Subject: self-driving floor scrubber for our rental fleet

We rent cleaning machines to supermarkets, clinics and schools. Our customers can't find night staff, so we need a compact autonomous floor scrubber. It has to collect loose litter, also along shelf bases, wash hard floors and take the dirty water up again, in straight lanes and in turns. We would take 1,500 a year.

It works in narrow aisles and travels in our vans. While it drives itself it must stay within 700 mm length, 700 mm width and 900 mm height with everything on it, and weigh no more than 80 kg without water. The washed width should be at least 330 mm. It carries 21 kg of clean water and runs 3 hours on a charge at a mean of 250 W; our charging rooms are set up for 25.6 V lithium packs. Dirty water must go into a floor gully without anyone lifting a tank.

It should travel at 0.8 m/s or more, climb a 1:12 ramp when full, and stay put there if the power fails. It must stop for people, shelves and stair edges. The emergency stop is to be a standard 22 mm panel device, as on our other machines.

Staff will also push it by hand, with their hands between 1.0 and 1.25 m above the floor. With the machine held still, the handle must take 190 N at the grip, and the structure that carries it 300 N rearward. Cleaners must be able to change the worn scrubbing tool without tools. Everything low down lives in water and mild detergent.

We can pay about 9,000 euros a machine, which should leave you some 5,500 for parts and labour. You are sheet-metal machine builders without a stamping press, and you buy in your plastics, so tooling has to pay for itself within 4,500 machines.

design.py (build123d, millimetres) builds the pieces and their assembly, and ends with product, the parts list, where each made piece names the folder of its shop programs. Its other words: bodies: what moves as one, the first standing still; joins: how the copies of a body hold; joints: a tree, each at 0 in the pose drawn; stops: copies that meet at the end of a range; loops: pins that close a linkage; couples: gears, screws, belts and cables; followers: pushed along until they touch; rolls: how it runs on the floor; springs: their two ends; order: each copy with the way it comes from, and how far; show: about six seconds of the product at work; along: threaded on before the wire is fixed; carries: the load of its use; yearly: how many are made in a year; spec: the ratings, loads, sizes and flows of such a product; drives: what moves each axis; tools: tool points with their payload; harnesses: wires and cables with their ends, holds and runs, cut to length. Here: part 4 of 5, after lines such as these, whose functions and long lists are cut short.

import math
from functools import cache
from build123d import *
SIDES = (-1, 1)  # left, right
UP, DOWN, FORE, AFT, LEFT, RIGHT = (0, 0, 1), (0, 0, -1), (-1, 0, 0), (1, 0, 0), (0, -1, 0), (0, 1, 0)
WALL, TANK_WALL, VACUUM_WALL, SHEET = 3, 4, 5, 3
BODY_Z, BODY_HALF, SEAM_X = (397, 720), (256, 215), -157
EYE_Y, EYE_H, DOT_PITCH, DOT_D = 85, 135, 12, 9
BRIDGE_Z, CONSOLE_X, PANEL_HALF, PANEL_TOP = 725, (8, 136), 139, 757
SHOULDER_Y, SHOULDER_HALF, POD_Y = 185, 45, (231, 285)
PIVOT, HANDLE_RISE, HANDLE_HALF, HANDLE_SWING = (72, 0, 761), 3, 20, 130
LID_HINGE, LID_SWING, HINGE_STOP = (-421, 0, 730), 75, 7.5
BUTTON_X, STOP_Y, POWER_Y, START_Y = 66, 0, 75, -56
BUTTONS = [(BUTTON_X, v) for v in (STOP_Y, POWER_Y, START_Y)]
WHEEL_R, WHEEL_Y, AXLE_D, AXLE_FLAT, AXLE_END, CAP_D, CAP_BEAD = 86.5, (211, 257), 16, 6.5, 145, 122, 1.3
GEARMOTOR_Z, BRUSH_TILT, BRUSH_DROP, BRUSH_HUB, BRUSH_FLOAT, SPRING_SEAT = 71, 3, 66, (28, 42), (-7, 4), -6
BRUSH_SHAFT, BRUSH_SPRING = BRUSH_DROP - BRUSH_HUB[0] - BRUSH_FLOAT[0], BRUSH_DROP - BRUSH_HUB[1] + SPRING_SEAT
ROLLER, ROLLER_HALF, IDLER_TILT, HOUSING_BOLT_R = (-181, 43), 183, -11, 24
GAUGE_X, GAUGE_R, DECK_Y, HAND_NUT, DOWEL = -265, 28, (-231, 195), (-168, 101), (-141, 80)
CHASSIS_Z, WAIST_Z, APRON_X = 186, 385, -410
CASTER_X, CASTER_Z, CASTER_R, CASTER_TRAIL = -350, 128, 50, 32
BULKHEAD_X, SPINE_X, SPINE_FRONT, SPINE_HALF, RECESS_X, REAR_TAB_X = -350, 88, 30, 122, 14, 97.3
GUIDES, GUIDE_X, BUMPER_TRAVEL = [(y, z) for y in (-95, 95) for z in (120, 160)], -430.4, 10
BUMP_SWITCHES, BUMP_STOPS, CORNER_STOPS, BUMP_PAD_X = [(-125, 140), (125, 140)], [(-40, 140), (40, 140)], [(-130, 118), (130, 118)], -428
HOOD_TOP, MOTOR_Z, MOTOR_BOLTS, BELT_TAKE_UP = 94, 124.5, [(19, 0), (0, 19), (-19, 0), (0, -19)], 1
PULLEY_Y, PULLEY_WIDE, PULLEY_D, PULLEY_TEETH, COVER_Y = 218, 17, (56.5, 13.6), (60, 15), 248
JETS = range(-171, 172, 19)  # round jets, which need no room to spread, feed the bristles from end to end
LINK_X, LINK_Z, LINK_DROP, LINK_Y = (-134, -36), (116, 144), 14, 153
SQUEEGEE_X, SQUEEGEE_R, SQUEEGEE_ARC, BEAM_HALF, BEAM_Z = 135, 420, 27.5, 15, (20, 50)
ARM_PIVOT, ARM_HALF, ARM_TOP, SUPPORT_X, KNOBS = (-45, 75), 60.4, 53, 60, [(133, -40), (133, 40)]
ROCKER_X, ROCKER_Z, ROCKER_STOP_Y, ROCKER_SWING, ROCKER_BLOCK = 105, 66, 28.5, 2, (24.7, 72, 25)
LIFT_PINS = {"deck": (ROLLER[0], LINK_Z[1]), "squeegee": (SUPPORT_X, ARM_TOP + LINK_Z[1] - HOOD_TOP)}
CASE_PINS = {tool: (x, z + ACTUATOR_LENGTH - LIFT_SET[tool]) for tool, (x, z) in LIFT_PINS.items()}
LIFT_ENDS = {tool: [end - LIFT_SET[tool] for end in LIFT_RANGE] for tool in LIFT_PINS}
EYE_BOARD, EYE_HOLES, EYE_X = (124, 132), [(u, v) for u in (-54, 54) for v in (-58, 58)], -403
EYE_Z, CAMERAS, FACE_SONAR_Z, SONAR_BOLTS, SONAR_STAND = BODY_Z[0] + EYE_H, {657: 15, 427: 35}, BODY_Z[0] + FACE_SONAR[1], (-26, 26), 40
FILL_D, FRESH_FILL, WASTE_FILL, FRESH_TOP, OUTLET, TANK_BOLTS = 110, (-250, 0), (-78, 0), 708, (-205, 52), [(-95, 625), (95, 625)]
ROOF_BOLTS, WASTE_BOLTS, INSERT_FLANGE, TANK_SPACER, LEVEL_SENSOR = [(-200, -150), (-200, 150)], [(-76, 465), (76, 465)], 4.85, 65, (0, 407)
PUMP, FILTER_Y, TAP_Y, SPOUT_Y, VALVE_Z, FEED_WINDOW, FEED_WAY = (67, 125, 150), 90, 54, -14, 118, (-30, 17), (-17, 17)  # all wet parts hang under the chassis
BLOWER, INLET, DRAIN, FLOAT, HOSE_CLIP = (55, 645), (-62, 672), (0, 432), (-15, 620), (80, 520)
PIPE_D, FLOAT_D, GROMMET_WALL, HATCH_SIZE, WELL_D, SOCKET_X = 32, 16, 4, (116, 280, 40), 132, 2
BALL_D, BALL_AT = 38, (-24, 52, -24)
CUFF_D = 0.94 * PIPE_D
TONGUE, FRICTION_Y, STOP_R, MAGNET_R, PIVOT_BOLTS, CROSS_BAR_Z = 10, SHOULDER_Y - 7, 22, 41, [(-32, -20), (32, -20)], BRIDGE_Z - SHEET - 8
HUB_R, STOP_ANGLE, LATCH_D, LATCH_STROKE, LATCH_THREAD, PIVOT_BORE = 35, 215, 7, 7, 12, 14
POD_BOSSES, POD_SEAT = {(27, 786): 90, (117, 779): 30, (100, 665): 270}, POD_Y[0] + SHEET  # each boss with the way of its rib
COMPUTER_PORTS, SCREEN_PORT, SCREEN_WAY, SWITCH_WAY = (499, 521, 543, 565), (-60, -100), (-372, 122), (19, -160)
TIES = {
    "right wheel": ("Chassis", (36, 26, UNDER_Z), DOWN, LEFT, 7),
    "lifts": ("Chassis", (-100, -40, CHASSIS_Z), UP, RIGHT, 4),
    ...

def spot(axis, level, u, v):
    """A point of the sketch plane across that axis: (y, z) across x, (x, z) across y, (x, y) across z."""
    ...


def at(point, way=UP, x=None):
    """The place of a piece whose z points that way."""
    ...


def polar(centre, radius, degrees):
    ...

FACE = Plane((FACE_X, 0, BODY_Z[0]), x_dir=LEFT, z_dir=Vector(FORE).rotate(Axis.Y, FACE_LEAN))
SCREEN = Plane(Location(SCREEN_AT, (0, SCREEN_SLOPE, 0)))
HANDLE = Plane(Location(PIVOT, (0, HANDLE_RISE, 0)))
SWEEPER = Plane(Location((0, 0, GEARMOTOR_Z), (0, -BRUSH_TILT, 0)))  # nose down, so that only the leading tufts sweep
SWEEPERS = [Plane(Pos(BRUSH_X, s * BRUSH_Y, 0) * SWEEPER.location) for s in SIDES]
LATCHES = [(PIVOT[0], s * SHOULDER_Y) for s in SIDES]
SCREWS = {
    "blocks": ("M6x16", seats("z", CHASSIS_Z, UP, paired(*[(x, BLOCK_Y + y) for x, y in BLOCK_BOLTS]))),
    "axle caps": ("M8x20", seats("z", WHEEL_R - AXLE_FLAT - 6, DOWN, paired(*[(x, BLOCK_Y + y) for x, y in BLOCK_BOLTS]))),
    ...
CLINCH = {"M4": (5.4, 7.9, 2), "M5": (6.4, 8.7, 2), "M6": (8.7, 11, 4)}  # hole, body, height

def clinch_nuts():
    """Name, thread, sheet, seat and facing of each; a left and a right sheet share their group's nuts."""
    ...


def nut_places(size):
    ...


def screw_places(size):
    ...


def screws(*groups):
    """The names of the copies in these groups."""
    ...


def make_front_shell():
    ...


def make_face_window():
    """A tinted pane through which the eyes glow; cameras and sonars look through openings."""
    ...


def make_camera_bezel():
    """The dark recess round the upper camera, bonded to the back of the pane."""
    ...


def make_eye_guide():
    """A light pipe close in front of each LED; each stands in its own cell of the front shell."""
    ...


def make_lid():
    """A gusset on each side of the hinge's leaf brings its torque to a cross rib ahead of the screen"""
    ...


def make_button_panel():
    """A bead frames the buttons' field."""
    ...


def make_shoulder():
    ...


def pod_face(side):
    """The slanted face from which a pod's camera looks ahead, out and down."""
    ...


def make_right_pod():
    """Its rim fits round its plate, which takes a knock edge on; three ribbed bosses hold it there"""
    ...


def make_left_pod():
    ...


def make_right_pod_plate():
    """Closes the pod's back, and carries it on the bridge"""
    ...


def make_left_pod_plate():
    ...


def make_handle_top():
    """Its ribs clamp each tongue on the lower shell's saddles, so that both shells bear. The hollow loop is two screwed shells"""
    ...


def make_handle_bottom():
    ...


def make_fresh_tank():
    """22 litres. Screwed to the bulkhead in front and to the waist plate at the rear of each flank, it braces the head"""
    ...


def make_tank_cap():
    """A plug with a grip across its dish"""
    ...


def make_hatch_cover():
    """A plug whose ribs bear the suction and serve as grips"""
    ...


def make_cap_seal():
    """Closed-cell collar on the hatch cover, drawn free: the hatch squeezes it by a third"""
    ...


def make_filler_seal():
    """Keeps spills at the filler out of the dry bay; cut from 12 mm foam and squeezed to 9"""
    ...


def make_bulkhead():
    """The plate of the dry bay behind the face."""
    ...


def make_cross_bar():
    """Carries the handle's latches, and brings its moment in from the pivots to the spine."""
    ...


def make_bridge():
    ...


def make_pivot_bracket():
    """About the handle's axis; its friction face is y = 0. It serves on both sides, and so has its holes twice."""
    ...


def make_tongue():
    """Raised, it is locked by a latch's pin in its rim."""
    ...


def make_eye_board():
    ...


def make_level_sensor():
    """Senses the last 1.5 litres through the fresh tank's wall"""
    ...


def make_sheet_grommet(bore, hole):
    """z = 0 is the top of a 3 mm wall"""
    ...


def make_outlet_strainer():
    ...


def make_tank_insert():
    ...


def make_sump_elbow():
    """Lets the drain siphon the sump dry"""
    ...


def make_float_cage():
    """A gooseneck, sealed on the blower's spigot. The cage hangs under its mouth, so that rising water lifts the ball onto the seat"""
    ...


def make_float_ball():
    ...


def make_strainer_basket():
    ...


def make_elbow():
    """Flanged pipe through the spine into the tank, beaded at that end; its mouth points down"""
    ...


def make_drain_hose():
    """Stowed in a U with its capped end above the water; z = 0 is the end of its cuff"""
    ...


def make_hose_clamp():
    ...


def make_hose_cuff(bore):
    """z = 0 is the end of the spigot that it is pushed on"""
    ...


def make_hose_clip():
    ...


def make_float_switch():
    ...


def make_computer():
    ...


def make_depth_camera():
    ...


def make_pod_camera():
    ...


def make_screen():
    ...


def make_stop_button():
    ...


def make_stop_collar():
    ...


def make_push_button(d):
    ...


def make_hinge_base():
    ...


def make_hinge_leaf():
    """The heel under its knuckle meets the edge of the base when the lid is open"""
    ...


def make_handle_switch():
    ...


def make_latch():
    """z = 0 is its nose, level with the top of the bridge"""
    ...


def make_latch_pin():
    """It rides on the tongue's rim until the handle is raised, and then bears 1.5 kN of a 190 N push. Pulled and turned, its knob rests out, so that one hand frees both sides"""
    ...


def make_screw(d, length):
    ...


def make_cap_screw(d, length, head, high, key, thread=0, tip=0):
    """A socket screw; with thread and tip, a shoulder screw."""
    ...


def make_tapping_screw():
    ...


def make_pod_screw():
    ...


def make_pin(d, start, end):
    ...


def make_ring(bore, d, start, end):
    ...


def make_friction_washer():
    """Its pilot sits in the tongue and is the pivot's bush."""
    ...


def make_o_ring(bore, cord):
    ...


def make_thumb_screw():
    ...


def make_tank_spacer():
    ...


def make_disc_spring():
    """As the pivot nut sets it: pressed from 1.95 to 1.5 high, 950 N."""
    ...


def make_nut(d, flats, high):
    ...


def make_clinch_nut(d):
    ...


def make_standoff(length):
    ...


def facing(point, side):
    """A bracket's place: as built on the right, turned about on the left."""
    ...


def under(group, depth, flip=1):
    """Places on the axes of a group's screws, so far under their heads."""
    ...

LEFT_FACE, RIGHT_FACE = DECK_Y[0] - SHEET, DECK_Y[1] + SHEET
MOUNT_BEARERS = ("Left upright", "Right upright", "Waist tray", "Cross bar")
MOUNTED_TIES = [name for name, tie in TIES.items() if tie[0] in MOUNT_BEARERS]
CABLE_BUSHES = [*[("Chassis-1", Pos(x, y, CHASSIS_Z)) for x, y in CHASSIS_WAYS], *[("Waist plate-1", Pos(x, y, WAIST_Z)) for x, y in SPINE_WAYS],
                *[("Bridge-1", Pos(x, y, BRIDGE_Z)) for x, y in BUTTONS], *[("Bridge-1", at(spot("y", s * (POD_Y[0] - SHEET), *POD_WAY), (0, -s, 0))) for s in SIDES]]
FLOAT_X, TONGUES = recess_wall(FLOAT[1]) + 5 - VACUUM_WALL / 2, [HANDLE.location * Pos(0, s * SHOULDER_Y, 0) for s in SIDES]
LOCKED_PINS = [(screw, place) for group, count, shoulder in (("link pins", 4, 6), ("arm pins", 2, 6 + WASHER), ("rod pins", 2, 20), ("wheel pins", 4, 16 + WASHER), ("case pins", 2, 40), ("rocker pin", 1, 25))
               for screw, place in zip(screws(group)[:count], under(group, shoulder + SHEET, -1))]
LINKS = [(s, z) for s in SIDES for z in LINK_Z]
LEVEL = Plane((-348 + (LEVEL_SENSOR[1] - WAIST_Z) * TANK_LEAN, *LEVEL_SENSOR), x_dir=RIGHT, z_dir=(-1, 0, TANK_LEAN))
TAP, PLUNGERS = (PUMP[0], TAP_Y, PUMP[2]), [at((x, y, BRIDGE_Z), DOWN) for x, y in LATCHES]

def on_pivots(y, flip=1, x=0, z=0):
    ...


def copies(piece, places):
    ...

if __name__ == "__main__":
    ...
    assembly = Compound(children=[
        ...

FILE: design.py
        at((FLOAT_X, *FLOAT), AFT) * make_float_switch(),  # Float switch-1
        Pos(SOCKET_X, *BLOWER) * make_float_cage(),  # Float cage-1
        Pos(SOCKET_X, *BLOWER) * Location(BALL_AT) * make_float_ball(),  # Float ball-1
        at((SOCKET_X - 3, *BLOWER), FORE) * make_o_ring(PIPE_D, 2),  # Cage seal-1
        at((SOCKET_X, *INLET), FORE, LEFT) * make_strainer_basket(),  # Strainer basket-1
        Pos(SOCKET_X, *DRAIN) * make_sump_elbow(),  # Sump elbow-1
        *copies(make_elbow(), [Pos(SPINE_X, *port) for port in (INLET, DRAIN)]),  # Elbow
        Pos(SQUEEGEE_X, DRAIN[0], DRAIN[1] - 26) * make_drain_hose(),  # Drain hose-1
        Pos(SQUEEGEE_X, DRAIN[0], DRAIN[1] - 37) * make_hose_clamp(),  # Hose clamp-1
        Pos(SPINE_X, *HOSE_CLIP) * make_hose_clip(),  # Hose clip-1
        Pos(SQUEEGEE_X, 0, 80) * make_hose_cuff(26),  # Squeegee cuff-1
        at((SQUEEGEE_X, INLET[0], INLET[1] - 50), DOWN) * make_hose_cuff(CUFF_D),  # Tank cuff-1
        Location() * make_fresh_tank(),  # Fresh tank-1
        Pos(*OUTLET, WAIST_Z) * make_outlet_strainer(),  # Outlet strainer-1
        *copies(make_tank_insert(), under("fresh tank", SHEET) + under("roof", BODY_Z[1] - FRESH_TOP - INSERT_FLANGE) + under("waste tank", SHEET + TANK_SPACER) + under("tank flanks", SHEET)),  # Tank insert
        *copies(make_tank_spacer(), under("waste tank", SHEET + TANK_SPACER)),  # Tank spacer
        LEVEL.location * make_level_sensor(),  # Level sensor-1
        Pos(*FRESH_FILL, FRESH_TOP) * make_tank_cap(),  # Tank cap-1
        Pos(*WASTE_FILL, BODY_Z[1]) * make_hatch_cover(),  # Hatch cover-1
        Pos(*WASTE_FILL, BODY_Z[1]) * make_cap_seal(),  # Cap seal-1
        Pos(*FRESH_FILL, (FRESH_TOP + BODY_Z[1] - WALL) / 2) * make_filler_seal(),  # Filler seal-1
        Location() * make_bulkhead(),  # Bulkhead-1
        Location() * make_computer(),  # Computer-1
        *copies(make_depth_camera(), [at((BULKHEAD_X - SHEET - stand, 0, z), FORE) for z, stand in CAMERAS.items()]),  # Depth camera
        *copies(make_standoff(15), under("cameras", SHEET + 15)[:2]),  # Standoff 15
        *copies(make_standoff(35), under("cameras", SHEET + 35)[2:]),  # Standoff 35
        *copies(make_standoff(SONAR_STAND), under("face sonars", SHEET + SONAR_STAND)),  # Standoff 40
        *copies(make_standoff(50), under("eyes", 51.6)),  # Standoff 50
        *copies(make_eye_board(), [at((EYE_X, s * EYE_Y, EYE_Z), FORE, (0, s, 0)) for s in SIDES]),  # Eye board
        Location() * make_front_shell(),  # Front shell-1
        Pos(*SCREEN_WAY, BODY_Z[1]) * make_sheet_grommet(3.5, 32),  # Screen grommet-1
        *copies(make_eye_guide(), [FACE.location * Pos(-s * EYE_Y, EYE_H, -WALL) for s in SIDES]),  # Eye guide
        FACE.location * make_face_window(),  # Face window-1
        FACE.location * make_camera_bezel(),  # Camera bezel-1
        Location() * make_hinge_base(),  # Hinge base-1
        Location() * make_hinge_leaf(),  # Hinge leaf-1
        Location() * make_lid(),  # Lid-1
        SCREEN.location * make_screen(),  # Screen-1
        Location() * make_cross_bar(),  # Cross bar-1
        Location() * make_bridge(),  # Bridge-1
        Location() * make_button_panel(),  # Button panel-1
        Pos(BUTTON_X, STOP_Y, PANEL_TOP) * make_stop_collar(),  # Stop collar-1
        Pos(BUTTON_X, STOP_Y, PANEL_TOP) * make_stop_button(),  # Stop button-1
        Pos(BUTTON_X, POWER_Y, PANEL_TOP) * make_push_button(40),  # Power button-1
        Pos(BUTTON_X, START_Y, PANEL_TOP) * make_push_button(27),  # Start button-1
        *copies(make_nut(22, 27, 4), [Pos(x, y, PANEL_TOP - WALL - 4) for x, y in BUTTONS]),  # Ring nut
        *copies(make_pivot_bracket(), [facing((PIVOT[0], s * FRICTION_Y, PIVOT[2]), s) for s in SIDES]),  # Pivot bracket
        on_pivots(FRICTION_Y - 4, x=-MAGNET_R, z=2)[0] * make_handle_switch(),  # Handle switch-1
        *copies(make_friction_washer(), on_pivots(FRICTION_Y + 2, -1) + on_pivots(FRICTION_Y + TONGUE + 2)),  # Friction washer
        *copies(make_latch(), PLUNGERS),  # Latch
        *copies(make_latch_pin(), PLUNGERS),  # Latch pin
        *copies(make_nut(LATCH_THREAD, 18, 6), [at((x, y, CROSS_BAR_Z), DOWN) for x, y in LATCHES]),  # Latch nut
        *copies(make_ring(12.2, 30, 0, 1), on_pivots(FRICTION_Y + TONGUE + 4)),  # Thrust washer
        *copies(make_disc_spring(), on_pivots(FRICTION_Y + TONGUE + 5)),  # Disc spring
        *copies(make_cap_screw(11.96, 20, 18, 9, 6, 10, 16), on_pivots(FRICTION_Y + TONGUE + 6.5)),  # Pivot screw
        *copies(make_nut(10, 16, 11.4), on_pivots(FRICTION_Y - 4, -1)),  # Pivot nut
        *copies(make_nut(8, 13, 9.2), under("handle stops", 4, -1)),  # Stop nut
        *copies(make_tongue(), TONGUES),  # Tongue
        TONGUES[0] * at((-MAGNET_R, TONGUE / 2, 0), LEFT) * make_pin(6, 0, 3),  # Magnet-1
        HANDLE.location * make_handle_top(),  # Handle top-1
        HANDLE.location * Rot(180, 0, 0) * make_handle_bottom(),  # Handle bottom-1
        *copies(make_shoulder(), [Pos(0, s * SHOULDER_Y, 0) for s in SIDES]),  # Shoulder
        Location() * make_left_pod(),  # Left pod-1
        Location() * make_right_pod(),  # Right pod-1
        Location() * make_left_pod_plate(),  # Left pod plate-1
        Location() * make_right_pod_plate(),  # Right pod plate-1
        *copies(make_pod_screw(), [at(spot("y", s * POD_Y[0], *boss), (0, -s, 0)) for s in SIDES for boss in POD_BOSSES]),  # Pod screw
        *copies(make_pod_camera(), [pod_face(s).location for s in SIDES]),  # Pod camera
        *copies(make_screw(3, 6), screw_places("M3x6")),  # Screw M3x6
        *copies(make_screw(3, 8), screw_places("M3x8")),  # Screw M3x8
        *copies(make_screw(3, 16), screw_places("M3x16")),  # Screw M3x16
        *copies(make_thumb_screw(), screw_places("3x6")),  # Thumb screw 3x6
        *copies(make_screw(4, 8), screw_places("M4x8")),  # Screw M4x8
        *copies(make_screw(4, 10), screw_places("M4x10")),  # Screw M4x10
        *copies(make_screw(4, 12), screw_places("M4x12")),  # Screw M4x12
        *copies(make_screw(5, 8), screw_places("M5x8")),  # Screw M5x8
        *copies(make_screw(5, 12), screw_places("M5x12")),  # Screw M5x12
        *copies(make_screw(5, 30), screw_places("M5x30")),  # Screw M5x30
        *copies(make_screw(6, 10), screw_places("M6x10")),  # Screw M6x10
        *copies(make_screw(6, 16), screw_places("M6x16")),  # Screw M6x16
        *copies(make_screw(6, 20), screw_places("M6x20")),  # Screw M6x20
        *copies(make_cap_screw(8, 16, 13, 8, 6), screw_places("M8x16")),  # Screw M8x16
        *copies(make_cap_screw(8, 20, 13, 8, 6), screw_places("M8x20")),  # Screw M8x20
        *copies(make_tapping_screw(), screw_places("4.2x13")),  # Tapping screw 4.2x13
        *copies(make_cap_screw(7.98, 6, 13, 5, 4, 6, 8), screw_places("8x6")),  # Shoulder screw 8x6
        *copies(make_cap_screw(7.98, 16, 13, 5, 4, 6, 8), screw_places("8x16")),  # Shoulder screw 8x16
        *copies(make_cap_screw(7.98, 20, 13, 5, 4, 6, 8), screw_places("8x20")),  # Shoulder screw 8x20
        *copies(make_cap_screw(7.98, 25, 13, 5, 4, 6, 8), screw_places("8x25")),  # Shoulder screw 8x25
        *copies(make_cap_screw(7.98, 40, 13, 5, 4, 6, 8), screw_places("8x40")),  # Shoulder screw 8x40
        *copies(make_nut(6, 10, 3), [place for _, place in LOCKED_PINS]),  # Lock nut
        *copies(make_nut(6, 10, 3), [at((APRON_X, y, z), FORE) for y, z in BUMP_SWITCHES]),  # Switch nut
        *copies(make_clinch_nut(4), nut_places("M4")),  # Clinch nut M4
        *copies(make_clinch_nut(5), nut_places("M5")),  # Clinch nut M5
        *copies(make_clinch_nut(6), nut_places("M6")),  # Clinch nut M6
    ])


# ---- The product ----

def each(name, *numbers):
    return [f"{name}-{k}" for k in numbers or (1, 2)]


def made(material, finish, *names, **more):
    return {name: {"folder": name.lower().replace(" ", "_"), "material": material, "finish": finish, **more} for name in names}


def unit(name, finish, grams, *threads, **more):
    return {"bought": name, "finish": finish, "grams": grams, **({"threads": list(threads)} if threads else {}), **more}


def thread(d, start, end, male=False, pitch=None):
    return {"male": male, "d": d, "pitch": pitch or {3: 0.5, 4: 0.7, 5: 0.8, 6: 1, 10: 1.5}[d], "from": list(start), "to": list(end)}


def put(names, way=UP, travel=60):
    return {"put": [names] if isinstance(names, str) else names, "from": list(way), "travel": travel}


def drive_in(*groups, only=slice(None)):
    """One step for the screws of each group that face the same way."""
    steps = []
    for group in groups:
        ways = {}
        for name, (_, way) in list(zip(screws(group), SCREWS[group][1]))[only]:
            ways.setdefault(tuple(way), []).append(name)
        for way, names in ways.items():
            steps.append(put(names, way, float(SCREWS[group][0].split("x")[1]) + 10))
            steps += [put(lock_nuts(names), -Vector(way), 8)] if lock_nuts(names) else []
    return steps


def lock_nuts(pins):
    return [f"Lock nut-{k}" for k, (screw, _) in enumerate(LOCKED_PINS, 1) if screw in pins]


def nuts_in(copy):
    return [name for name, _, sheet, _, _ in clinch_nuts() if sheet == copy]


def fit_out(copy):
    """A sheet's clinch nuts and cable bushes, one step for those that face the same way."""
    ways = {}
    bushes = [(f"Cable bush-{k}", sheet, Plane(place).z_dir) for k, (sheet, place) in enumerate(CABLE_BUSHES, 1)]
    for name, sheet, way in [nut[::2] for nut in clinch_nuts()] + bushes:
        if sheet == copy:
            ways.setdefault(tuple(round(v, 6) for v in way), []).append(name)
    return [put(names, way, 10) for way, names in ways.items()]


def mounts_on(piece):
    return [f"Tie mount-{k}" for k, name in enumerate(MOUNTED_TIES, 1) if TIES[name][0] == piece]


def aside(name, first, *steps):
    return {"group": name, "steps": [{"put": [first]}, *fit_out(first), *steps]}


def put_fitted(piece, way=UP, travel=60):
    return aside(piece.lower(), f"{piece}-1"), put("@" + piece.lower(), way, travel)


def small_wheels(*numbers):
    """Each goes on with its pin and washer, and is set in its slot by the nut."""
    steps = []
    for k in numbers:
        pin, way = screws("wheel pins")[k - 1], SCREWS["wheel pins"][1][k - 1][1]
        steps += [aside(f"wheel {k}", pin, put(f"Gauge wheel-{k}", -way, 30), put(f"Slot washer-{k}", -way, 12)), put(f"@wheel {k}", way, 30), put(lock_nuts([pin]), -way, 8)]
    return steps


def hinge(name, on, point, axis, **more):
    return {"name": name, "type": "hinge", "on": on, "moves": name, "at": list(point), "axis": list(axis), **more}


def slide(name, on, point, axis, travel, start=0):
    return {**hinge(name, on, point, axis, range=[start, travel]), "type": "slide"}


CHARCOAL, BLACK, COATED, STEEL, ANODISED = "#26282c plastic", "#141517 plastic", "black paint", "stainless steel", "#1b1c1e anodised"
HUB = "6.5 inch brushless hub motor 24 V 150 W, zinc-plated, with tyre, Hall sensors, 1024-line encoder and spring-applied brake 8 N m with hand release"
CASTER = "swivel castor 100 mm, 80 kg, plate fixing"
GEARMOTOR = "DC gear motor 36 mm, 24 V 12 W, 27:1, 150 rpm, sealed, zinc-plated, with stainless shaft"
ROLLER_MOTOR = "brushless motor 57 mm, 24 V 150 W, 3000 rpm, with Hall sensors and stainless shaft"
ACTUATOR = "anodised linear actuator 24 V 15 W, 300 N, 40 mm stroke, self-locking, pull-only rod, with end switches"
TORQUE_HINGE = f"torque hinge 6 N m, 116 mm, with a stop at {LID_SWING} degrees, free of friction over the last 5 of closing"
BUMP_SWITCH = "plunger limit switch M6, 11 mm overtravel"
BEARING = "sealed stainless ball bearing S6001-2RS, 12 x 28 x 8"
WATER_TAP = "three-way plug tap, L port, 8 mm push-in inlet, with drain spout"
FLOAT_VALVE = "float shut-off with ball, cage and air filter, 32 mm socket"
INDEX_PLUNGER = "spring-loaded index plunger M12 x 1.5 with rest position, hardened 7 mm pin"
DECK_PINS, LINK_BODIES = slice(0, 4), ["left lower link", "left upper link", "right lower link", "right upper link"]
SMALL_WHEELS = ["left deck wheel", "right deck wheel", "left squeegee wheel", "right squeegee wheel"]
TOOL_PINS = {"deck": [*screws("link pins")[DECK_PINS], screws("rod pins")[0], *screws("wheel pins")[:2]], "squeegee": [screws("rod pins")[1], *screws("wheel pins")[2:]]}
NAMED_SIDES = list(zip((1, 2), ("left", "right"), SIDES))
NOZZLES = each("Nozzle", *range(1, len(JETS) + 1))

PIECES = {
    **made("ABS", CHARCOAL, "Base cover", "Waist tray", "Button panel", "Shoulder", "Left pod", "Right pod", "Wheel cap"),
    **made("ABS", BLACK, "Sensor band", "Nose panel", "Belt cover", "Camera bezel"),
    **made("PC-ABS", CHARCOAL, "Front shell", "Lid"),
    **made("PP", "#202123 plastic", "Bumper", "Debris tray", "Tank cap", "Hatch cover"),
    **made("PC", "#9a9ea6 clear", "Face window"),
    **made("PC", "#1478ff plastic", "Eye guide"),
    **made("PA6-GF30", "#1b1c1e plastic", "Handle top", "Handle bottom"),
    **made("PA6", "#a9a9a6 plastic", "Gauge wheel"),
    **made("HDPE", CHARCOAL, "Waste tank"),
    **made("HDPE", "#4a4d52 plastic", "Fresh tank"),
    **made("foam", "black rubber", "Cap seal", "Filler seal"),  # closed-cell EPDM
    **made("rubber NR", "black rubber", "Front blade", "Rear blade"),
    **made("structural steel S355", COATED, "Chassis", "Caster bracket", "Left brush bracket", "Right brush bracket", "Left upright", "Right upright", "Battery rail", "Deck mast", "Squeegee mast", "Hanger", "Waist plate", "Spine", "Bridge"),  # the cold-forming grade, MC
    **made("structural steel S355", "zinc steel", "Axle cap", "Pivot bracket"),
    **made("aluminium 5052-H32", COATED, "Lidar bracket", "Tray cradle", "Battery door", "Service door", "Blower plate", "End plate", "Left pod plate", "Right pod plate"),
    **made("aluminium 5052-H32", "aluminium", "Bulkhead"),
    **made("stainless steel 304", COATED, "Left plate", "Right plate"),
    **made("stainless steel 304", STEEL, "Lug", "Rod cheek", "Link", "Squeegee arm", "Rocker", "Front strap", "Rear strap"),
    **made("stainless steel 303", STEEL, "Drive shaft", "Idler shaft"),
    **made("stainless steel 304", STEEL, "Bumper spring", "Brush spring", "Squeegee spring", "Idler spring"),
    **made("acetal (POM)", BLACK, "Rocker block", "Spring seat"),
    **made("aluminium 6063-T6", ANODISED, "Deck hood", "Axle block"),
    **made("aluminium 6061-T6", ANODISED, "Bearing housing", "Tongue", "Cross bar"),
    **made("aluminium A356", COATED, "Squeegee beam"),
    **made("FR4", "green plastic", "Main board"),
    **made("FR4", "black plastic", "Eye board"),
    "Hub stator": unit(HUB, "zinc steel", 1500),
    "Hub brake": unit(HUB, "zinc steel", 450),
    "Hub wheel": unit(HUB, "#1f1f1f plastic", 1800),
    "Caster plate": unit(CASTER, "zinc steel", 220),
    "Caster fork": unit(CASTER, "zinc steel", 260),
    "Caster wheel": unit(CASTER, "grey plastic", 200),
    "Gearmotor": unit(GEARMOTOR, "zinc steel", 300, *[thread(3, (0, y, 0), (0, y, 7)) for y in (-14, 14)]),
    "Gearmotor shaft": unit(GEARMOTOR, STEEL, 20, thread(4, (0, 0, -BRUSH_SHAFT), (0, 0, 11 - BRUSH_SHAFT))),
    "Side brush": unit("side brush 190 mm, 10 nylon tufts, 8 mm D bore", BLACK, 70, material="PA6"),
    "Roller brush": unit("cylindrical scrub brush 86 x 366, nylon on a slotted core", BLACK, 520, material="PA6"),
    "Roller motor": unit(ROLLER_MOTOR, COATED, 1050, *[thread(4, (*bolt, 0), (*bolt, -8)) for bolt in MOTOR_BOLTS]),
    "Roller rotor": unit(ROLLER_MOTOR, STEEL, 350),
    "Roller pulley": unit("anodised timing pulley HTD 3M, 60 teeth, 12 mm bore", ANODISED, 115, thread(4, (6, 0, PULLEY_WIDE + 4), (12, 0, PULLEY_WIDE + 4)), material="aluminium 6061-T6"),
    "Motor pulley": unit("anodised timing pulley HTD 3M, 15 teeth, 8 mm bore, flanged", ANODISED, 12, thread(4, (3, 0, -5), (9.5, 0, -5)), material="aluminium 6061-T6"),
    "Belt": unit("timing belt HTD 282-3M-15", "black rubber", 12),
    "Actuator": unit(ACTUATOR, ANODISED, 480, material="aluminium 6061-T6"),
    "Actuator rod": unit(ACTUATOR, ANODISED, 60, material="aluminium 6061-T6"),
    "Battery": unit("LiFePO4 battery pack 25.6 V 30 Ah with BMS protection, CAN charge gauge, thermistor, 30 A fuse and capped charging socket", BLACK, 8000),
    "Battery dock": unit("blind-mate battery connector 50 A with two data pins and leads", BLACK, 90),
    "Pump": unit("sealed diaphragm pump 24 V 10 W, 0.4 l/min", BLACK, 300, thread(10, Vector(PUMP) - (0, 20, 0), Vector(PUMP) - (0, 11, 0), pitch=1), thread(10, Vector(PUMP) - (0, 0, 18), Vector(PUMP) - (0, 0, 9), pitch=1)),
    "Valve": unit("potted solenoid valve 24 V 3 W, 8 mm push-in outlet", BLACK, 70, thread(10, Vector(PUMP) - (0, 0, 18), Vector(PUMP) - (0, 0, 10), True, 1)),
    "Water filter": unit("in-line water strainer, 100 mesh, with screw-off bowl", "white plastic", 35, thread(10, (0, -15, 0), (0, -6, 0), pitch=1), thread(10, (0, 15, 0), (0, 23, 0), True, 1), material="PP"),
    "Tap": unit(WATER_TAP, BLACK, 25, thread(10, (0, 21, 0), (0, 29, 0), True, 1), material="PP"),
    "Tap plug": unit(WATER_TAP, "blue plastic", 6, material="acetal (POM)"),
    "Nozzle": unit("solid-stream nozzle M5, 0.4 mm, 0.021 l/min at 0.08 bar", STEEL, 1.5, thread(5, (0, 0, 0), (0, 0, -4), True)),
    "Level sensor": unit("capacitive level sensor 5 V in a spin-weld housing", "white plastic", 4, material="HDPE"),
    "Hose grommet": unit("grommet 9 x 14 for 3 mm sheet", "black rubber", 1, material="rubber EPDM"),
    "Screen grommet": unit("split sealing grommet for a 32 mm hole and a 3.5 mm cable", "black rubber", 8, material="rubber EPDM"),
    "Spray elbow": unit("push-in elbow M5, 8 mm tube", BLACK, 8, thread(5, (0, 0, 0), (0, 0, -5), True)),
    "Outlet strainer": unit("spin-weld tank outlet with coarse guard, 8 mm push-in elbow", "white plastic", 12, material="HDPE"),
    "Tank insert": unit("spin-weld blind boss with M6 brass thread", "white plastic", 6, thread(6, (0, 0, 0), (0, 0, -11)), material="HDPE"),
    "Tank spacer": unit("hexagon spacer M6 x 65, male-female", STEEL, 70, thread(6, (0, 0, 0), (0, 0, -9), True), thread(6, (0, 0, TANK_SPACER), (0, 0, TANK_SPACER - 12))),
    "Blower": unit("brushless vacuum blower 24 V 150 W with CAN driver and muffler", BLACK, 850, *[thread(4, (*polar((0, 0), 38, a), 0), (*polar((0, 0), 38, a), 8)) for a in (90, 210, 330)]),
    "Port grommet": unit("pipe grommet 32 x 40", "black rubber", 8, material="rubber EPDM"),
    "Float cage": unit(FLOAT_VALVE, "yellow plastic", 60, material="PP"),
    "Float ball": unit(FLOAT_VALVE, "white plastic", 10, material="PP"),
    "Cage seal": {"bought": "ORING 32x2", "material": "rubber EPDM"},
    "Strainer basket": unit("strainer basket, 32 mm socket", "yellow plastic", 25, material="PP"),
    "Sump elbow": unit("pick-up elbow, 32 mm socket", BLACK, 16, material="PP"),
    "Float grommet": unit("pipe grommet 16 x 24", "black rubber", 4, material="rubber EPDM"),
    "Float switch": unit("side-entry float switch, 16 mm barbed stem", "white plastic", 15, material="PP"),
    "Elbow": unit("flanged hose elbow 32 mm", BLACK, 60, material="PP"),
    "Drain hose": unit("drain hose 32 mm with cuff and cap", "black rubber", 190, material="TPU"),
    "Hose clamp": unit("worm-drive hose clamp 25-40 mm, 9 mm band", STEEL, 18),
    "Squeegee cuff": unit("suction hose cuff 28 mm", "black rubber", 12, material="TPU"),
    "Tank cuff": unit("suction hose cuff 32 mm", "black rubber", 10, material="TPU"),
    "Tie mount": unit("adhesive cable tie mount 19 x 19", BLACK, 1, material="PA6"),
    "Hose clip": unit("stand-off pipe clip 34 mm", BLACK, 12, material="PP"),
    "Wheel driver": unit("dual hub-motor servo driver 24 V, 2 x 15 A, CAN, with two brake outputs", COATED, 420),
    "Roller driver": unit("brushless motor driver 24 V 15 A, CAN", COATED, 200),
    "Computer": unit("navigation computer 24 V 25 W with Wi-Fi, LTE, IMU and speaker", "aluminium", 620),
    "Lidar": unit("planar lidar 70 mm, 25 m, powered Ethernet", BLACK, 190, *[thread(3, (*polar((0, 0), 27, a), 0), (*polar((0, 0), 27, a), 7)) for a in (60, 180, 300)]),
    "Depth camera": unit("stereo depth camera 90 x 25 x 25, USB", BLACK, 75, *[thread(3, (u, 0, 0), (u, 0, 7)) for u in (-22.5, 22.5)]),
    "Pod camera": unit("flush depth camera module 104 x 28, USB", "#55575a plastic", 45),
    "Sonar": unit("ultrasonic sensor pair 5 V, potted, 24 mm push-in sleeves", BLACK, 30, *[thread(3, (u, 0, -20), (u, 0, -14)) for u in SONAR_BOLTS], material="silicone"),
    "Drop sensor": unit("time-of-flight cliff sensor 5 V, potted, with lead; its output is high while it sees the floor", BLACK, 12),
    "Light strip": unit("LED strip 24 V 8 W in a 6 x 12 diffuser, with status bar", "#1478ff plastic", 130, material="PVC"),
    "Screen": unit("10.1 inch touch display, USB-C", "#7db8f5 plastic", 480),
    "Stop button": unit("emergency stop switch 22 mm, 2 NC, 42 mm mushroom", "#c8323a plastic", 60, thread(22, (0, 0, 0), (0, 0, -14), True, 1)),
    "Stop collar": unit("emergency stop collar 78 mm", "#d8c23a plastic", 15),
    "Power button": unit("push switch 22 mm, lit blue, latching", "#3050ff plastic", 30, thread(22, (0, 0, 0), (0, 0, -14), True, 1)),
    "Start button": unit("push switch 22 mm, lit green", "#30d0a8 plastic", 25, thread(22, (0, 0, 0), (0, 0, -14), True, 1)),
    "Ring nut": unit("panel nut M22 x 1", "zinc steel", 6, thread(22, (0, 0, 0), (0, 0, 4), pitch=1)),
    "Hinge base": unit(TORQUE_HINGE, COATED, 130),
    "Hinge leaf": unit(TORQUE_HINGE, COATED, 120, *[thread(4, seat - way * 3, seat - way * 7) for seat, way in SCREWS["lid"][1]]),
    "Bump switch": unit(BUMP_SWITCH, STEEL, 10, thread(6, (0, 0, 0), (0, 0, 9), True)),
    "Bump plunger": unit(BUMP_SWITCH, STEEL, 1),
    "Handle switch": unit("reed switch M6", STEEL, 4, thread(6, (0, 0, 0), (0, 0, 5), True)),
    "Latch": unit(INDEX_PLUNGER, "blackened steel", 14, thread(LATCH_THREAD, (0, 0, 21), (0, 0, 0), True, 1.5)),
    "Latch nut": unit("thin nut ISO 8675 M12 x 1.5", "zinc steel", 9, thread(LATCH_THREAD, (0, 0, 0), (0, 0, 6), pitch=1.5)),
    "Latch pin": unit(INDEX_PLUNGER, "blackened steel", 14),
    "Outer ring": unit(BEARING, STEEL, 14),
    "Inner ring": unit(BEARING, STEEL, 8),
    "Shaft seal": unit("shaft seal 16 x 24 x 3", "black rubber", 1.3, material="rubber NBR"),
    "End seal": unit("shaft seal 12 x 19 x 3", "black rubber", 1, material="rubber NBR"),
    "Bush": unit("flanged polymer bush 8 x 10 x 5.6", "grey plastic", 0.5, material="acetal (POM)"),
    "Guide bush": unit("flanged nylon bush 8.7 x 10 x 5.6", "white plastic", 0.4, material="PA6"),  # its play takes up the moulded bumper's scatter
    "Cable bush": unit("snap-in cable bushing for a 32 mm hole", BLACK, 2, material="PA6"),
    "Friction washer": unit("flanged friction bush 12 x 14, flange 30 x 2", "white plastic", 1.9, material="acetal (POM)"),
    "Thrust washer": unit("hardened washer 12 x 30 x 1", "blackened steel", 4.6),
    "Disc spring": unit("disc spring DIN 2093, 28 x 12.2 x 1", "blackened steel", 4),
    "Pivot screw": unit("shoulder screw ISO 7379 12 x 20, M10", STEEL, 43, thread(10, (0, 0, -20), (0, 0, -36), True)),
    "Pivot nut": {"bought": "ISO7040 M10"},
    "Stop nut": {"bought": "ISO7040 M8"},
    **dict.fromkeys(("Lock nut", "Switch nut"), {"bought": "ISO4035 M6", "finish": STEEL}),
    **{f"Clinch nut {size}": {"bought": f"CLINCH {size}", "finish": STEEL} for size in CLINCH},
    "Magnet": {"bought": "MAGNET 6x3"},
    "Wide washer": unit("stainless washer 6.4 x 25 x 2", STEEL, 7),
    "Slot washer": {"bought": "ISO7089 M6", "finish": STEEL},
    "Brush washer": unit("stainless washer ISO 7093 M4", STEEL, 0.8),
    "Thumb screw 3x6": unit("knurled thumb screw M3 x 6", STEEL, 5, thread(3, (0, 0, 0), (0, 0, -6), True)),
    "Board guide": unit("grooved board-edge post M3 x 10", "brass", 4, thread(3, (0, 0, 0), (0, 0, -4), True)),
    "Hand nut": unit("anodised knurled hand nut M6, 34 mm", ANODISED, 18, thread(6, (0, 0, 0), (0, 0, 6)), material="aluminium 6061-T6"),
    "Star knob": unit("star knob M6 x 12", BLACK, 14, thread(6, (0, 0, 0), (0, 0, -12), True)),
    "Stud": {"bought": "STUD M6x14", "finish": "blackened stainless steel"},  # self-clinching
    "Dowel": unit("grooved pin ISO 8740 5 x 10", STEEL, 1.5),
    "Drive pin": unit("grooved pin ISO 8740 5 x 36", STEEL, 5.5),
    "Set screw": {"bought": "ISO4026 M4x6", "finish": STEEL},
    "Gallery plug": {"bought": "ISO4026 M8x8", "finish": STEEL},
    "Insert": {"bought": "INSERT M6x8"},
    **{f"Screw {size}": {"bought": f"ISO4762 {size}", "finish": STEEL} for size in ("M8x16", "M8x20")},
    "Pod screw": unit("countersunk tapping screw ISO 14586 4.2 x 16", "zinc steel", 1.4, thread(4.2, (0, 0, -2.2), (0, 0, -16), True, -1.4)),
    "Tapping screw 4.2x13": {"bought": "TAPPING 4.2x13"},
    **{f"Screw {size}": {"bought": f"ISO7380 {size}", "finish": "blackened stainless steel"} for size in ("M3x6", "M3x8", "M3x16", "M4x8", "M4x10", "M4x12", "M5x8", "M5x12", "M5x30", "M6x10", "M6x16", "M6x20")},
    **{f"Shoulder screw 8x{n}": unit(f"shoulder screw 8 x {n}, M6", STEEL, 7 + 0.4 * n, thread(6, (0, 0, -n), (0, 0, -n - 8), True)) for n in (6, 16, 20, 25, 40)},
    **{f"Standoff {n}": unit(f"hexagon spacer M3 x {n}, male-female", "brass", n / 5, thread(3, (0, 0, 0), (0, 0, -4), True), thread(3, (0, 0, n), (0, 0, n - 7))) for n in (10, 15, 35, 40, 50)},
}

BODIES = {
    "frame": ["Chassis-1"],
    **{f"{side} wheel": [f"Hub wheel-{k}", f"Wheel cap-{k}"] for k, side, _ in NAMED_SIDES},
    **{f"{side} brush": [f"Gearmotor shaft-{k}", f"Brush spring-{k}", f"Brush washer-{k}", screws("brushes")[k - 1]] for k, side, _ in NAMED_SIDES},
    **{f"{side} brush float": [f"Side brush-{k}"] for k, side, _ in NAMED_SIDES},
    **{f"{side} plunger": [f"Bump plunger-{k}"] for k, side, _ in NAMED_SIDES},
    "caster swivel": ["Caster fork-1"],
    "caster wheel": ["Caster wheel-1"],
    "bumper": ["Bumper-1", *each("Insert", 1, 2, 3, 4), *screws("guides")],
    **{name: [f"Link-{k}", *each("Bush", k, k + 4)] for k, name in enumerate(LINK_BODIES, 1)},
    "deck": ["Deck hood-1", *each("Gallery plug"), "Spray elbow-1", "Left plate-1", "Right plate-1", "End plate-1", "Stud-1", "Hand nut-1", *each("Dowel", 1, 3, 4), *each("Wide washer"), *each("Bearing housing"),
             *NOZZLES, *each("Shaft seal"), "End seal-1", "Rod cheek-1", *each("Slot washer"),
             *each("Outer ring", 1, 2, 3, 4), "Roller motor-1", "Belt-1", "Belt cover-1", "Tray cradle-1", "Debris tray-1", *each("Lug", 1, 2, 3), *TOOL_PINS["deck"], *lock_nuts(TOOL_PINS["deck"]), *nuts_in("Right plate-1"),
             *screws("left plate", "right plate", "idler housing", "drive housing", "roller motor", "belt cover", "deck lugs", "cradle")],
    "roller": ["Drive shaft-1", *each("Drive pin"), "Idler shaft-1", "Idler spring-1", "Roller brush-1", "Roller pulley-1", "Set screw-1", *each("Inner ring", 1, 2, 3, 4)],
    "roller rotor": ["Roller rotor-1", "Motor pulley-1", "Set screw-2"],
    "squeegee": ["Squeegee arm-1", "Rocker block-1", "Dowel-2", "Spring seat-1", "Lug-4", "Rod cheek-2", *each("Bush", 9, 10), *each("Slot washer", 3, 4),
                 *TOOL_PINS["squeegee"], *lock_nuts(TOOL_PINS["squeegee"]), *nuts_in("Squeegee arm-1"), *screws("arm lug", "rocker block", "lower seat")],
    "squeegee roll": ["Rocker-1", "Squeegee beam-1", "Squeegee cuff-1", "Front blade-1", "Rear blade-1", "Front strap-1", "Rear strap-1", *each("Star knob"),
                      *screws("front strap", "rear strap", "rocker pin"), *lock_nuts(screws("rocker pin"))],
    **{name: [f"Gauge wheel-{k}"] for k, name in enumerate(SMALL_WHEELS, 1)},
    **{f"{tool} actuator": [f"Actuator-{k}"] for k, tool in enumerate(LIFT_PINS, 1)},
    **{f"{tool} lift": [f"Actuator rod-{k}"] for k, tool in enumerate(LIFT_PINS, 1)},
    "handle": ["Handle bottom-1", "Handle top-1", *each("Tongue"), "Magnet-1", *each("Friction washer", 1, 2, 3, 4), *screws("tongues", "handle")],
    **{f"{side} latch": [f"Latch pin-{k}"] for k, side, _ in NAMED_SIDES},
    "tap": ["Tap plug-1"],
    "lid": ["Hinge leaf-1", "Lid-1", "Screen-1", *screws("lid")],
}

JOINTS = [
    *[hinge(f"{side} wheel", "frame", (0, s * sum(WHEEL_Y) / 2, WHEEL_R), LEFT) for _, side, s in NAMED_SIDES],
    *[hinge(f"{side} brush", "frame", SWEEPERS[k - 1].origin, SWEEPER.z_dir * s) for k, side, s in NAMED_SIDES],
    *[slide(f"{side} brush float", f"{side} brush", SWEEPERS[k - 1].offset(sum(BRUSH_HUB) / 2 - BRUSH_DROP).origin, SWEEPER.z_dir, *BRUSH_FLOAT[::-1])
      for k, side, _ in NAMED_SIDES],  # a brush sinks to its lower stop as its tufts bend and wear, and over dips
    hinge("caster swivel", "frame", (CASTER_X, 0, CASTER_Z - 16), UP),
    hinge("caster wheel", "caster swivel", (CASTER_X + CASTER_TRAIL, 0, CASTER_R), LEFT),
    slide("bumper", "frame", (APRON_X, *GUIDES[0]), AFT, BUMPER_TRAVEL),
    *[slide(f"{side} plunger", "frame", (APRON_X, *BUMP_SWITCHES[k - 1]), AFT, BUMPER_TRAVEL + 1) for k, side, _ in NAMED_SIDES],
    *[hinge(name, "frame", (LINK_X[1], s * (LINK_Y - 3), z + LINK_DROP), RIGHT) for name, (s, z) in zip(LINK_BODIES, LINKS)],
    hinge("deck", LINK_BODIES[0], (LINK_X[0], 3 - LINK_Y, LINK_Z[0]), RIGHT),
    hinge("roller", "deck", (ROLLER[0], RIGHT_FACE + 8, ROLLER[1]), RIGHT),
    hinge("roller rotor", "deck", (ROLLER[0], DECK_Y[1], MOTOR_Z), RIGHT),
    hinge("squeegee", "frame", (ARM_PIVOT[0], 0, ARM_PIVOT[1]), LEFT),
    hinge("squeegee roll", "squeegee", (ROCKER_X - 12.5, 0, ROCKER_Z), AFT, range=[-ROCKER_SWING, ROCKER_SWING], after={"squeegee lift": LIFT_ENDS["squeegee"][1]}, holds_by="load"),  # lowered, the floor sets it
    *[hinge(name, name.split()[1], seat - way * 8, LEFT) for name, (seat, way) in zip(SMALL_WHEELS, SCREWS["wheel pins"][1])],
    *[hinge(f"{tool} actuator", "frame", (x, 0, z), RIGHT) for tool, (x, z) in CASE_PINS.items()],
    *[slide(f"{tool} lift", f"{tool} actuator", (x, 0, z + 80), UP, *LIFT_ENDS[tool][::-1]) for tool, (x, z) in LIFT_PINS.items()],
    hinge("handle", "frame", PIVOT, RIGHT, range=[0, HANDLE_SWING], holds_by=["Friction washer-1", "Pivot bracket-1"]),
    *[slide(f"{side} latch", "frame", (*LATCHES[k - 1], BRIDGE_Z - 5), UP, LATCH_STROKE) for k, side, _ in NAMED_SIDES],
    hinge("tap", "frame", TAP, UP, holds_by=["Tap-1", "Tap plug-1"]),
    hinge("lid", "frame", LID_HINGE, LEFT, range=[0, LID_SWING], after={"handle": HANDLE_SWING}, holds_by=["Hinge base-1", "Hinge leaf-1"]),
]

JOINS = [
    *[[f"Wheel cap-{k}", f"Hub wheel-{k}", "snap"] for k in (1, 2)],
    *[[f"Cable bush-{k}", sheet, "snap"] for k, (sheet, _) in enumerate(CABLE_BUSHES, 1)],
    *[[name, sheet, "press"] for name, _, sheet, _, _ in clinch_nuts()],  # the sheet flows into the nut's groove
    *[[f"Insert-{k}", "Bumper-1", "press"] for k in (1, 2, 3, 4)],  # knurled and melted in
    *[[f"Guide bush-{k}", "Chassis-1", "press"] for k in (1, 2, 3, 4)],
    *[[f"Bush-{k}", seat, "press"] for k, seat in enumerate(each("Link", 1, 2, 3, 4) * 2 + ["Squeegee arm-1"] * 2, 1)],
    *[[f"Inner ring-{k}", "Drive shaft-1" if k < 3 else "Idler shaft-1", "press"] for k in (1, 2, 3, 4)],  # m5; the outer rings are shut in between housing and plate
    ["Drive pin-1", "Drive shaft-1", "press"],
    ["Drive pin-2", "Idler shaft-1", "press"],
    ["Dowel-1", "Left plate-1", "press"],
    ["Dowel-2", "Rocker block-1", "press"],
    *[[name, "Bearing housing-1", "press"] for name in each("Dowel", 3, 4)],
    ["Debris tray-1", "Tray cradle-1", "rests"],
    ["Stud-1", "Left plate-1", "press"],
    *[[f"Sonar-{k}", "Sensor band-1", "press"] for k in (1, 2, 3)],  # ribbed sleeves, pushed in by hand
    ["Light strip-1", "Waist tray-1", "glue"],
    ["Face window-1", "Front shell-1", "glue"],
    ["Camera bezel-1", "Face window-1", "glue"],
    *[[name, "Front shell-1", "glue"] for name in each("Eye guide")],
    ["Screen grommet-1", "Front shell-1", "snap"],
    ["Hose grommet-1", "Chassis-1", "snap"],
    ["Shaft seal-1", "Right plate-1", "press"],
    ["Shaft seal-2", "Bearing housing-2", "press"],
    ["End seal-1", "End plate-1", "press"],
    *[[f"Friction washer-{k}", tongue, "press"] for k, tongue in enumerate(each("Tongue") * 2, 1)],
    ["Screen-1", "Lid-1", "glue"],
    ["Magnet-1", "Tongue-1", "glue"],
    ["Pod camera-1", "Left pod-1", "glue"],
    ["Pod camera-2", "Right pod-1", "glue"],
    *[[name, "Fresh tank-1", "weld"] for name in ("Outlet strainer-1", "Level sensor-1", *each("Tank insert", 1, 2, 3, 4, 7, 8))],  # spin welds
    *[[name, "Waste tank-1", "weld"] for name in each("Tank insert", 5, 6)],
    *[[name, "Waste tank-1", "snap"] for name in ("Float grommet-1", *each("Port grommet", 1, 2, 3))],
    ["Float switch-1", "Float grommet-1", "snap"],
    ["Float cage-1", "Blower-1", "snap"],
    ["Strainer basket-1", "Elbow-1", "snap"],
    ["Sump elbow-1", "Elbow-2", "snap"],
    ["Hose clamp-1", "Drain hose-1", "clamp"],
    ["Drain hose-1", "Elbow-2", "press"],  # the three soft cuffs are stretched over their spigots
    ["Tank cuff-1", "Elbow-1", "press"],
    ["Squeegee cuff-1", "Squeegee beam-1", "press"],
    *[[name, f"{piece}-1", "glue"] for piece in MOUNT_BEARERS for name in mounts_on(piece)],
    ["Tank cap-1", "Fresh tank-1", "rests"],  # loose, so that the tank breathes
    ["Filler seal-1", "Fresh tank-1", "rests"],  # the front shell squeezes it
    ["Cap seal-1", "Hatch cover-1", "press"],  # stretched on
    ["Cap seal-1", "Waste tank-1", "press"],  # pushed in and pulled out by hand
]

ORDER = [
    {"put": ["Chassis-1"]},
    *fit_out("Chassis-1"),
    put(each("Guide bush", 1, 2, 3, 4), AFT, 15),
    *[put([f"Bump switch-{k}", f"Bump plunger-{k}"], AFT, 30) for k in (1, 2)], put(each("Switch nut"), FORE, 20),
    put(each("Drop sensor"), FORE, 20), put(each("Drop sensor", 3, 4), AFT, 30), *drive_in("drop sensors"),
    put(each("Axle block"), DOWN), *drive_in("blocks"),
    put("Hose grommet-1"),
    *put_fitted("Caster bracket", DOWN),
    aside("lidar", "Lidar bracket-1", put("Lidar-1"), *drive_in("lidar")), put("@lidar"), *drive_in("caster bracket"),
    put(["Caster plate-1", "Caster fork-1", "Caster wheel-1"], DOWN), *drive_in("caster"),
    *[step for k, side, _ in NAMED_SIDES for step in (
        aside(f"{side} sweeper", f"{side.title()} brush bracket-1", put([f"Gearmotor-{k}", f"Gearmotor shaft-{k}"], SWEEPER.z_dir, 170), *drive_in("gearmotors", only=slice(2 * k - 2, 2 * k))), put(f"@{side} sweeper", DOWN))],
    *drive_in("brush brackets"),
    put(each("Bumper spring", 1, 2, 3, 4), FORE),
    aside("bumper", "Bumper-1", put(each("Insert", 1, 2, 3, 4), AFT, 140)), put("@bumper", FORE, 160), *drive_in("guides"),
    put(["Deck mast-1", "Squeegee mast-1"]), *drive_in("masts"),
    *[put([f"Actuator-{k}", f"Actuator rod-{k}"], UP, 230) for k in (1, 2)], *drive_in("case pins"),
    aside("drive bearing", "Bearing housing-1", *[put([f"Outer ring-{k}", f"Inner ring-{k}"], LEFT) for k in (1, 2)]),
    aside("roller drive", "Right plate-1", put("Shaft seal-1", LEFT), put("@drive bearing", RIGHT), put(each("Dowel", 3, 4), LEFT, 15), *drive_in("drive housing"), put("Drive shaft-1", LEFT), put("Drive pin-1", AFT, 90),
          put(["Roller motor-1", "Roller rotor-1"], LEFT), *drive_in("roller motor"), put(["Roller pulley-1", "Motor pulley-1"], RIGHT), put(each("Set screw"), AFT, 70),
          {"put": ["Belt-1"], "in_place": "wound"},  # slipped over the pulleys and tensioned by sliding the motor
          put("Belt cover-1", RIGHT), *drive_in("belt cover")),
    aside("idler", "Bearing housing-2", *[put([f"Outer ring-{k}", f"Inner ring-{k}"], LEFT) for k in (3, 4)], put("Shaft seal-2", RIGHT), put("Idler shaft-1", RIGHT), put("Idler spring-1", RIGHT), put("Drive pin-2", AFT),
          put("End plate-1", LEFT), put("End seal-1", LEFT), put(each("Wide washer"), LEFT), *drive_in("idler housing")),
    *[aside(name, f"Link-{k}", put(each("Bush", k, k + 4), (0, LINKS[k - 1][0], 0), 15)) for k, name in enumerate(LINK_BODIES, 1)],
    aside("left plate", "Left plate-1", put(["Stud-1", "Dowel-1"], RIGHT, 20)),
    aside("deck", "Deck hood-1", put("Gallery plug-1", LEFT), put("Gallery plug-2", RIGHT), put("Spray elbow-1"), put(NOZZLES, DOWN, 70), put([*each("Lug", 1, 2, 3), "Rod cheek-1"]), *drive_in("deck lugs"),
          put("@roller drive", RIGHT, 140), *drive_in("right plate"), put("Tray cradle-1", AFT), *drive_in("cradle"), put("@left plate", LEFT), *drive_in("left plate"), {"put": ["Debris tray-1"], "path": [[0, 0, 2.5], [0, -430, 0]]},
          put("Roller brush-1", LEFT, 440), put("@idler", LEFT, 100), put("Hand nut-1", LEFT), *small_wheels(1, 2),
          *[put("@" + name, (0, -s, 0), 20) for name, (s, _) in zip(LINK_BODIES, LINKS)], *drive_in("link pins", only=DECK_PINS)),
    put("@deck", DOWN, 190), *drive_in("link pins", only=slice(4, 8)), *drive_in("rod pins", only=slice(0, 1)),
    put("Hanger-1", DOWN, 130), *drive_in("hanger"), put("Spring seat-2", DOWN), *drive_in("upper seat"), put("Squeegee spring-1", DOWN, 130),
    aside("rocker", "Rocker block-1", put("Dowel-2", AFT, 15), put("Rocker-1", AFT, 15), *drive_in("rocker pin")),
    aside("squeegee arm", "Squeegee arm-1", put("Bush-9", RIGHT, 15), put("Bush-10", LEFT, 15), put(["Lug-4", "Rod cheek-2", "Spring seat-1"]), put("@rocker"),
          *drive_in("arm lug", "lower seat", "rocker block"), *small_wheels(3, 4)),
    put("@squeegee arm", DOWN, 130), put(each("Slot washer", 5, 6), AFT, 25),
    *[step for pin, s in zip(screws("arm pins"), SIDES) for step in (put(pin, (0, s, 0), 16), {"put": lock_nuts([pin]), "path": [[0, -8 * s, 0], [-26, 0, 0], [0, 0, -100]]})], *drive_in("rod pins", only=slice(1, 2)),
    *[put([f"Hub stator-{k}", f"Hub brake-{k}", f"Hub wheel-{k}"], DOWN, 190) for k in (1, 2)], put(each("Axle cap"), DOWN, 90), *drive_in("axle caps"), put("Wheel cap-1", LEFT), put("Wheel cap-2", RIGHT),
    *put_fitted("Left upright"), *put_fitted("Right upright"), *drive_in("upright feet"), put(mounts_on("Left upright"), LEFT, 20), put(mounts_on("Right upright"), RIGHT, 20),
    aside("pump", "Pump-1", put("Valve-1", DOWN), put("Water filter-1", LEFT), put(["Tap-1", "Tap plug-1"], LEFT)), {"put": ["@pump"], "path": [[0, 0, -10], [120, 0, 0]]}, *drive_in("pump"),
    put(["Battery rail-1", "Battery dock-1", "Wheel driver-1", "Roller driver-1"], UP, 210), *drive_in("battery rail", "dock", "wheel driver", "roller driver"),
    put([*each("Standoff 10"), *each("Board guide", 1, 2, 3, 4)]), put("Main board-1", FORE, 370), *drive_in("main board"),
    aside("band", "Sensor band-1", put("Sonar-1", AFT), put("Sonar-2", RIGHT), put("Sonar-3", LEFT)), put("@band", FORE, 310), *drive_in("band corners", "band sides"),
    put("Base cover-1", UP, 260), put("Nose panel-1", FORE, 90), *drive_in("base top", "base tail", "nose"),
    put("Waist tray-1"), put(mounts_on("Waist tray")), put("Light strip-1"), *put_fitted("Waist plate"), *drive_in("upright heads", "belt tray"),
    *put_fitted("Spine"), {"put": screws("spine"), "path": [[0, 0, 30], [-90, 0, 0]]}, *drive_in("spine feet"),
    aside("waste tank", "Waste tank-1", put([*each("Port grommet", 1, 2, 3), "Float grommet-1"], AFT, 140), put("Float switch-1", AFT, 140), put(each("Tank insert", 5, 6), AFT, 140), put(each("Tank spacer"), AFT, 140)),
    {"put": ["@waste tank"], "path": [[-40, 0, 0], [0, 0, 360]]}, *drive_in("waste tank"),
    aside("blower", "Blower plate-1", put("Blower-1", FORE), *drive_in("blower")), put("@blower", AFT, 120), put(each("Elbow"), AFT, 120), *drive_in("blower plate", "elbows"),
    {"put": ["Sump elbow-1"], "path": [[-48, 0, 0], [0, 0, 340]]},
    {"group": "float cage", "steps": [{"put": ["Float cage-1", "Float ball-1"]}, put("Cage seal-1", AFT, 20)]}, {"put": ["@float cage"], "path": [[-55, 0, 0], [0, -BLOWER[0], 0], [0, 0, 140]]},
    {"put": ["Strainer basket-1"], "path": [[-48, 0, 0], [0, -INLET[0], 0], [0, 0, 120]]},
    put("Hose clip-1", AFT), *drive_in("hose clip"), aside("drain hose", "Drain hose-1", put("Hose clamp-1", UP, 25)), {"put": ["@drain hose"], "path": [[0, 0, -26], [60, 0, 0]]},
    aside("fresh tank", "Fresh tank-1", put("Outlet strainer-1", DOWN), put(each("Tank insert"), FORE), put(each("Tank insert", 3, 4)), put("Level sensor-1", FORE),
          put("Tank insert-7", LEFT), put("Tank insert-8", RIGHT)), put("@fresh tank", UP, 380), *drive_in("tank flanks"),
    aside("dry bay", "Bulkhead-1", put("Computer-1", FORE), *drive_in("computer"),
          *[step for k, n in enumerate(CAMERAS.values(), 1) for step in (aside(f"camera {k}", f"Depth camera-{k}", put(each(f"Standoff {n}"), AFT)), put(f"@camera {k}", FORE))], *drive_in("cameras"),
          *[step for k in (1, 2) for step in (aside(f"sonar {k}", f"Sonar-{k + 3}", put(each("Standoff 40", 2 * k - 1, 2 * k), AFT)), put(f"@sonar {k}", FORE))], *drive_in("face sonars"),
          put(each("Standoff 50", *range(1, 9)), FORE)),
    put("@dry bay", UP, 350), *drive_in("bulkhead", "fresh tank"),
    aside("cross bar", "Cross bar-1", put(mounts_on("Cross bar"), DOWN)), put("@cross bar"), *put_fitted("Bridge"), *drive_in("bridge"),
    put(each("Eye board"), FORE), *drive_in("eyes"),
    aside("pane", "Face window-1", put("Camera bezel-1", -FACE.z_dir)),
    aside("face", "Front shell-1", put("@pane", FACE.z_dir), put(each("Eye guide"), -FACE.z_dir, 280)),
    put("Filler seal-1"), {"put": ["@face"], "path": [[-12, 0, 0], [0, 0, 360]]}, *drive_in("front shell", "roof"), put("Screen grommet-1"),
    aside("waste cap", "Hatch cover-1", put("Cap seal-1", DOWN)), put("@waste cap"), put("Tank cap-1"),
    put(["Hinge base-1", "Hinge leaf-1"]), *drive_in("hinge"),
    aside("lid", "Lid-1", put("Screen-1", DOWN, 100)), put("@lid"), *drive_in("lid"),
    put(each("Pivot bracket")), *drive_in("pivot brackets"), put("Handle switch-1", RIGHT, 20),
    aside("handle", "Handle bottom-1", put(each("Tongue"), HANDLE.z_dir), put("Magnet-1", RIGHT, 10), *drive_in("tongues"),
          put(each("Friction washer", 1, 4), RIGHT, 15), put(each("Friction washer", 2, 3), LEFT, 15), put("Handle top-1", HANDLE.z_dir), *drive_in("handle")),
    put("@handle"), *drive_in("handle stops"), put("Stop nut-1", RIGHT, 20), put("Stop nut-2", LEFT, 20),
    *[step for k, side, s in NAMED_SIDES for step in (
        aside(f"{side} pivot", f"Pivot screw-{k}", put(f"Disc spring-{k}", (0, -s, 0)), put(f"Thrust washer-{k}", (0, -s, 0))), put(f"@{side} pivot", (0, s, 0), 45))],
    put("Pivot nut-1", RIGHT, 25), put("Pivot nut-2", LEFT, 25),
    *[step for k, side, s in NAMED_SIDES for step in (
        aside(f"{side} pod plate", f"{side.title()} pod plate-1"),
        aside(f"{side} pod", f"{side.title()} pod-1", put(f"Pod camera-{k}", pod_face(s).z_dir), put(f"@{side} pod plate", (0, -s, 0)), put(each("Pod screw", 3 * k - 2, 3 * k - 1, 3 * k), (0, -s, 0), 25)),
        put(f"@{side} pod", (0, s, 0)), *drive_in(f"{side} pod"))],
    put(each("Shoulder"), UP, 100), *drive_in("shoulders"),
    aside("panel", "Button panel-1", put("Stop collar-1"), put(["Stop button-1", "Power button-1", "Start button-1"]), put(each("Ring nut", 1, 2, 3), DOWN)), put("@panel", UP, 100), *drive_in("panel"),
    *[step for k, side, _ in NAMED_SIDES for step in (
        {"group": f"{side} latch", "steps": [{"put": [f"Latch-{k}", f"Latch pin-{k}"]}, put(f"Latch nut-{k}", UP, 20)]}, {"put": [f"@{side} latch"], "path": [[0, 0, -12.5], [70, 0, 0]]})],
    put("Battery-1", AFT, 400), put(["Battery door-1", "Service door-1"], AFT), *drive_in("battery door", "service door"),
    aside("squeegee", "Squeegee beam-1", put("Front blade-1", FORE), put("Front strap-1", FORE), put("Rear blade-1", AFT), put("Rear strap-1", AFT), *drive_in("front strap", "rear strap")),
    put("@squeegee", AFT, 120), put(each("Star knob"), UP, 20), put("Squeegee cuff-1", UP, 25), put("Tank cuff-1", DOWN, 25),
    *[put(each(name), -SWEEPER.z_dir) for name in ("Brush spring", "Side brush", "Brush washer")], *drive_in("brushes"),
]
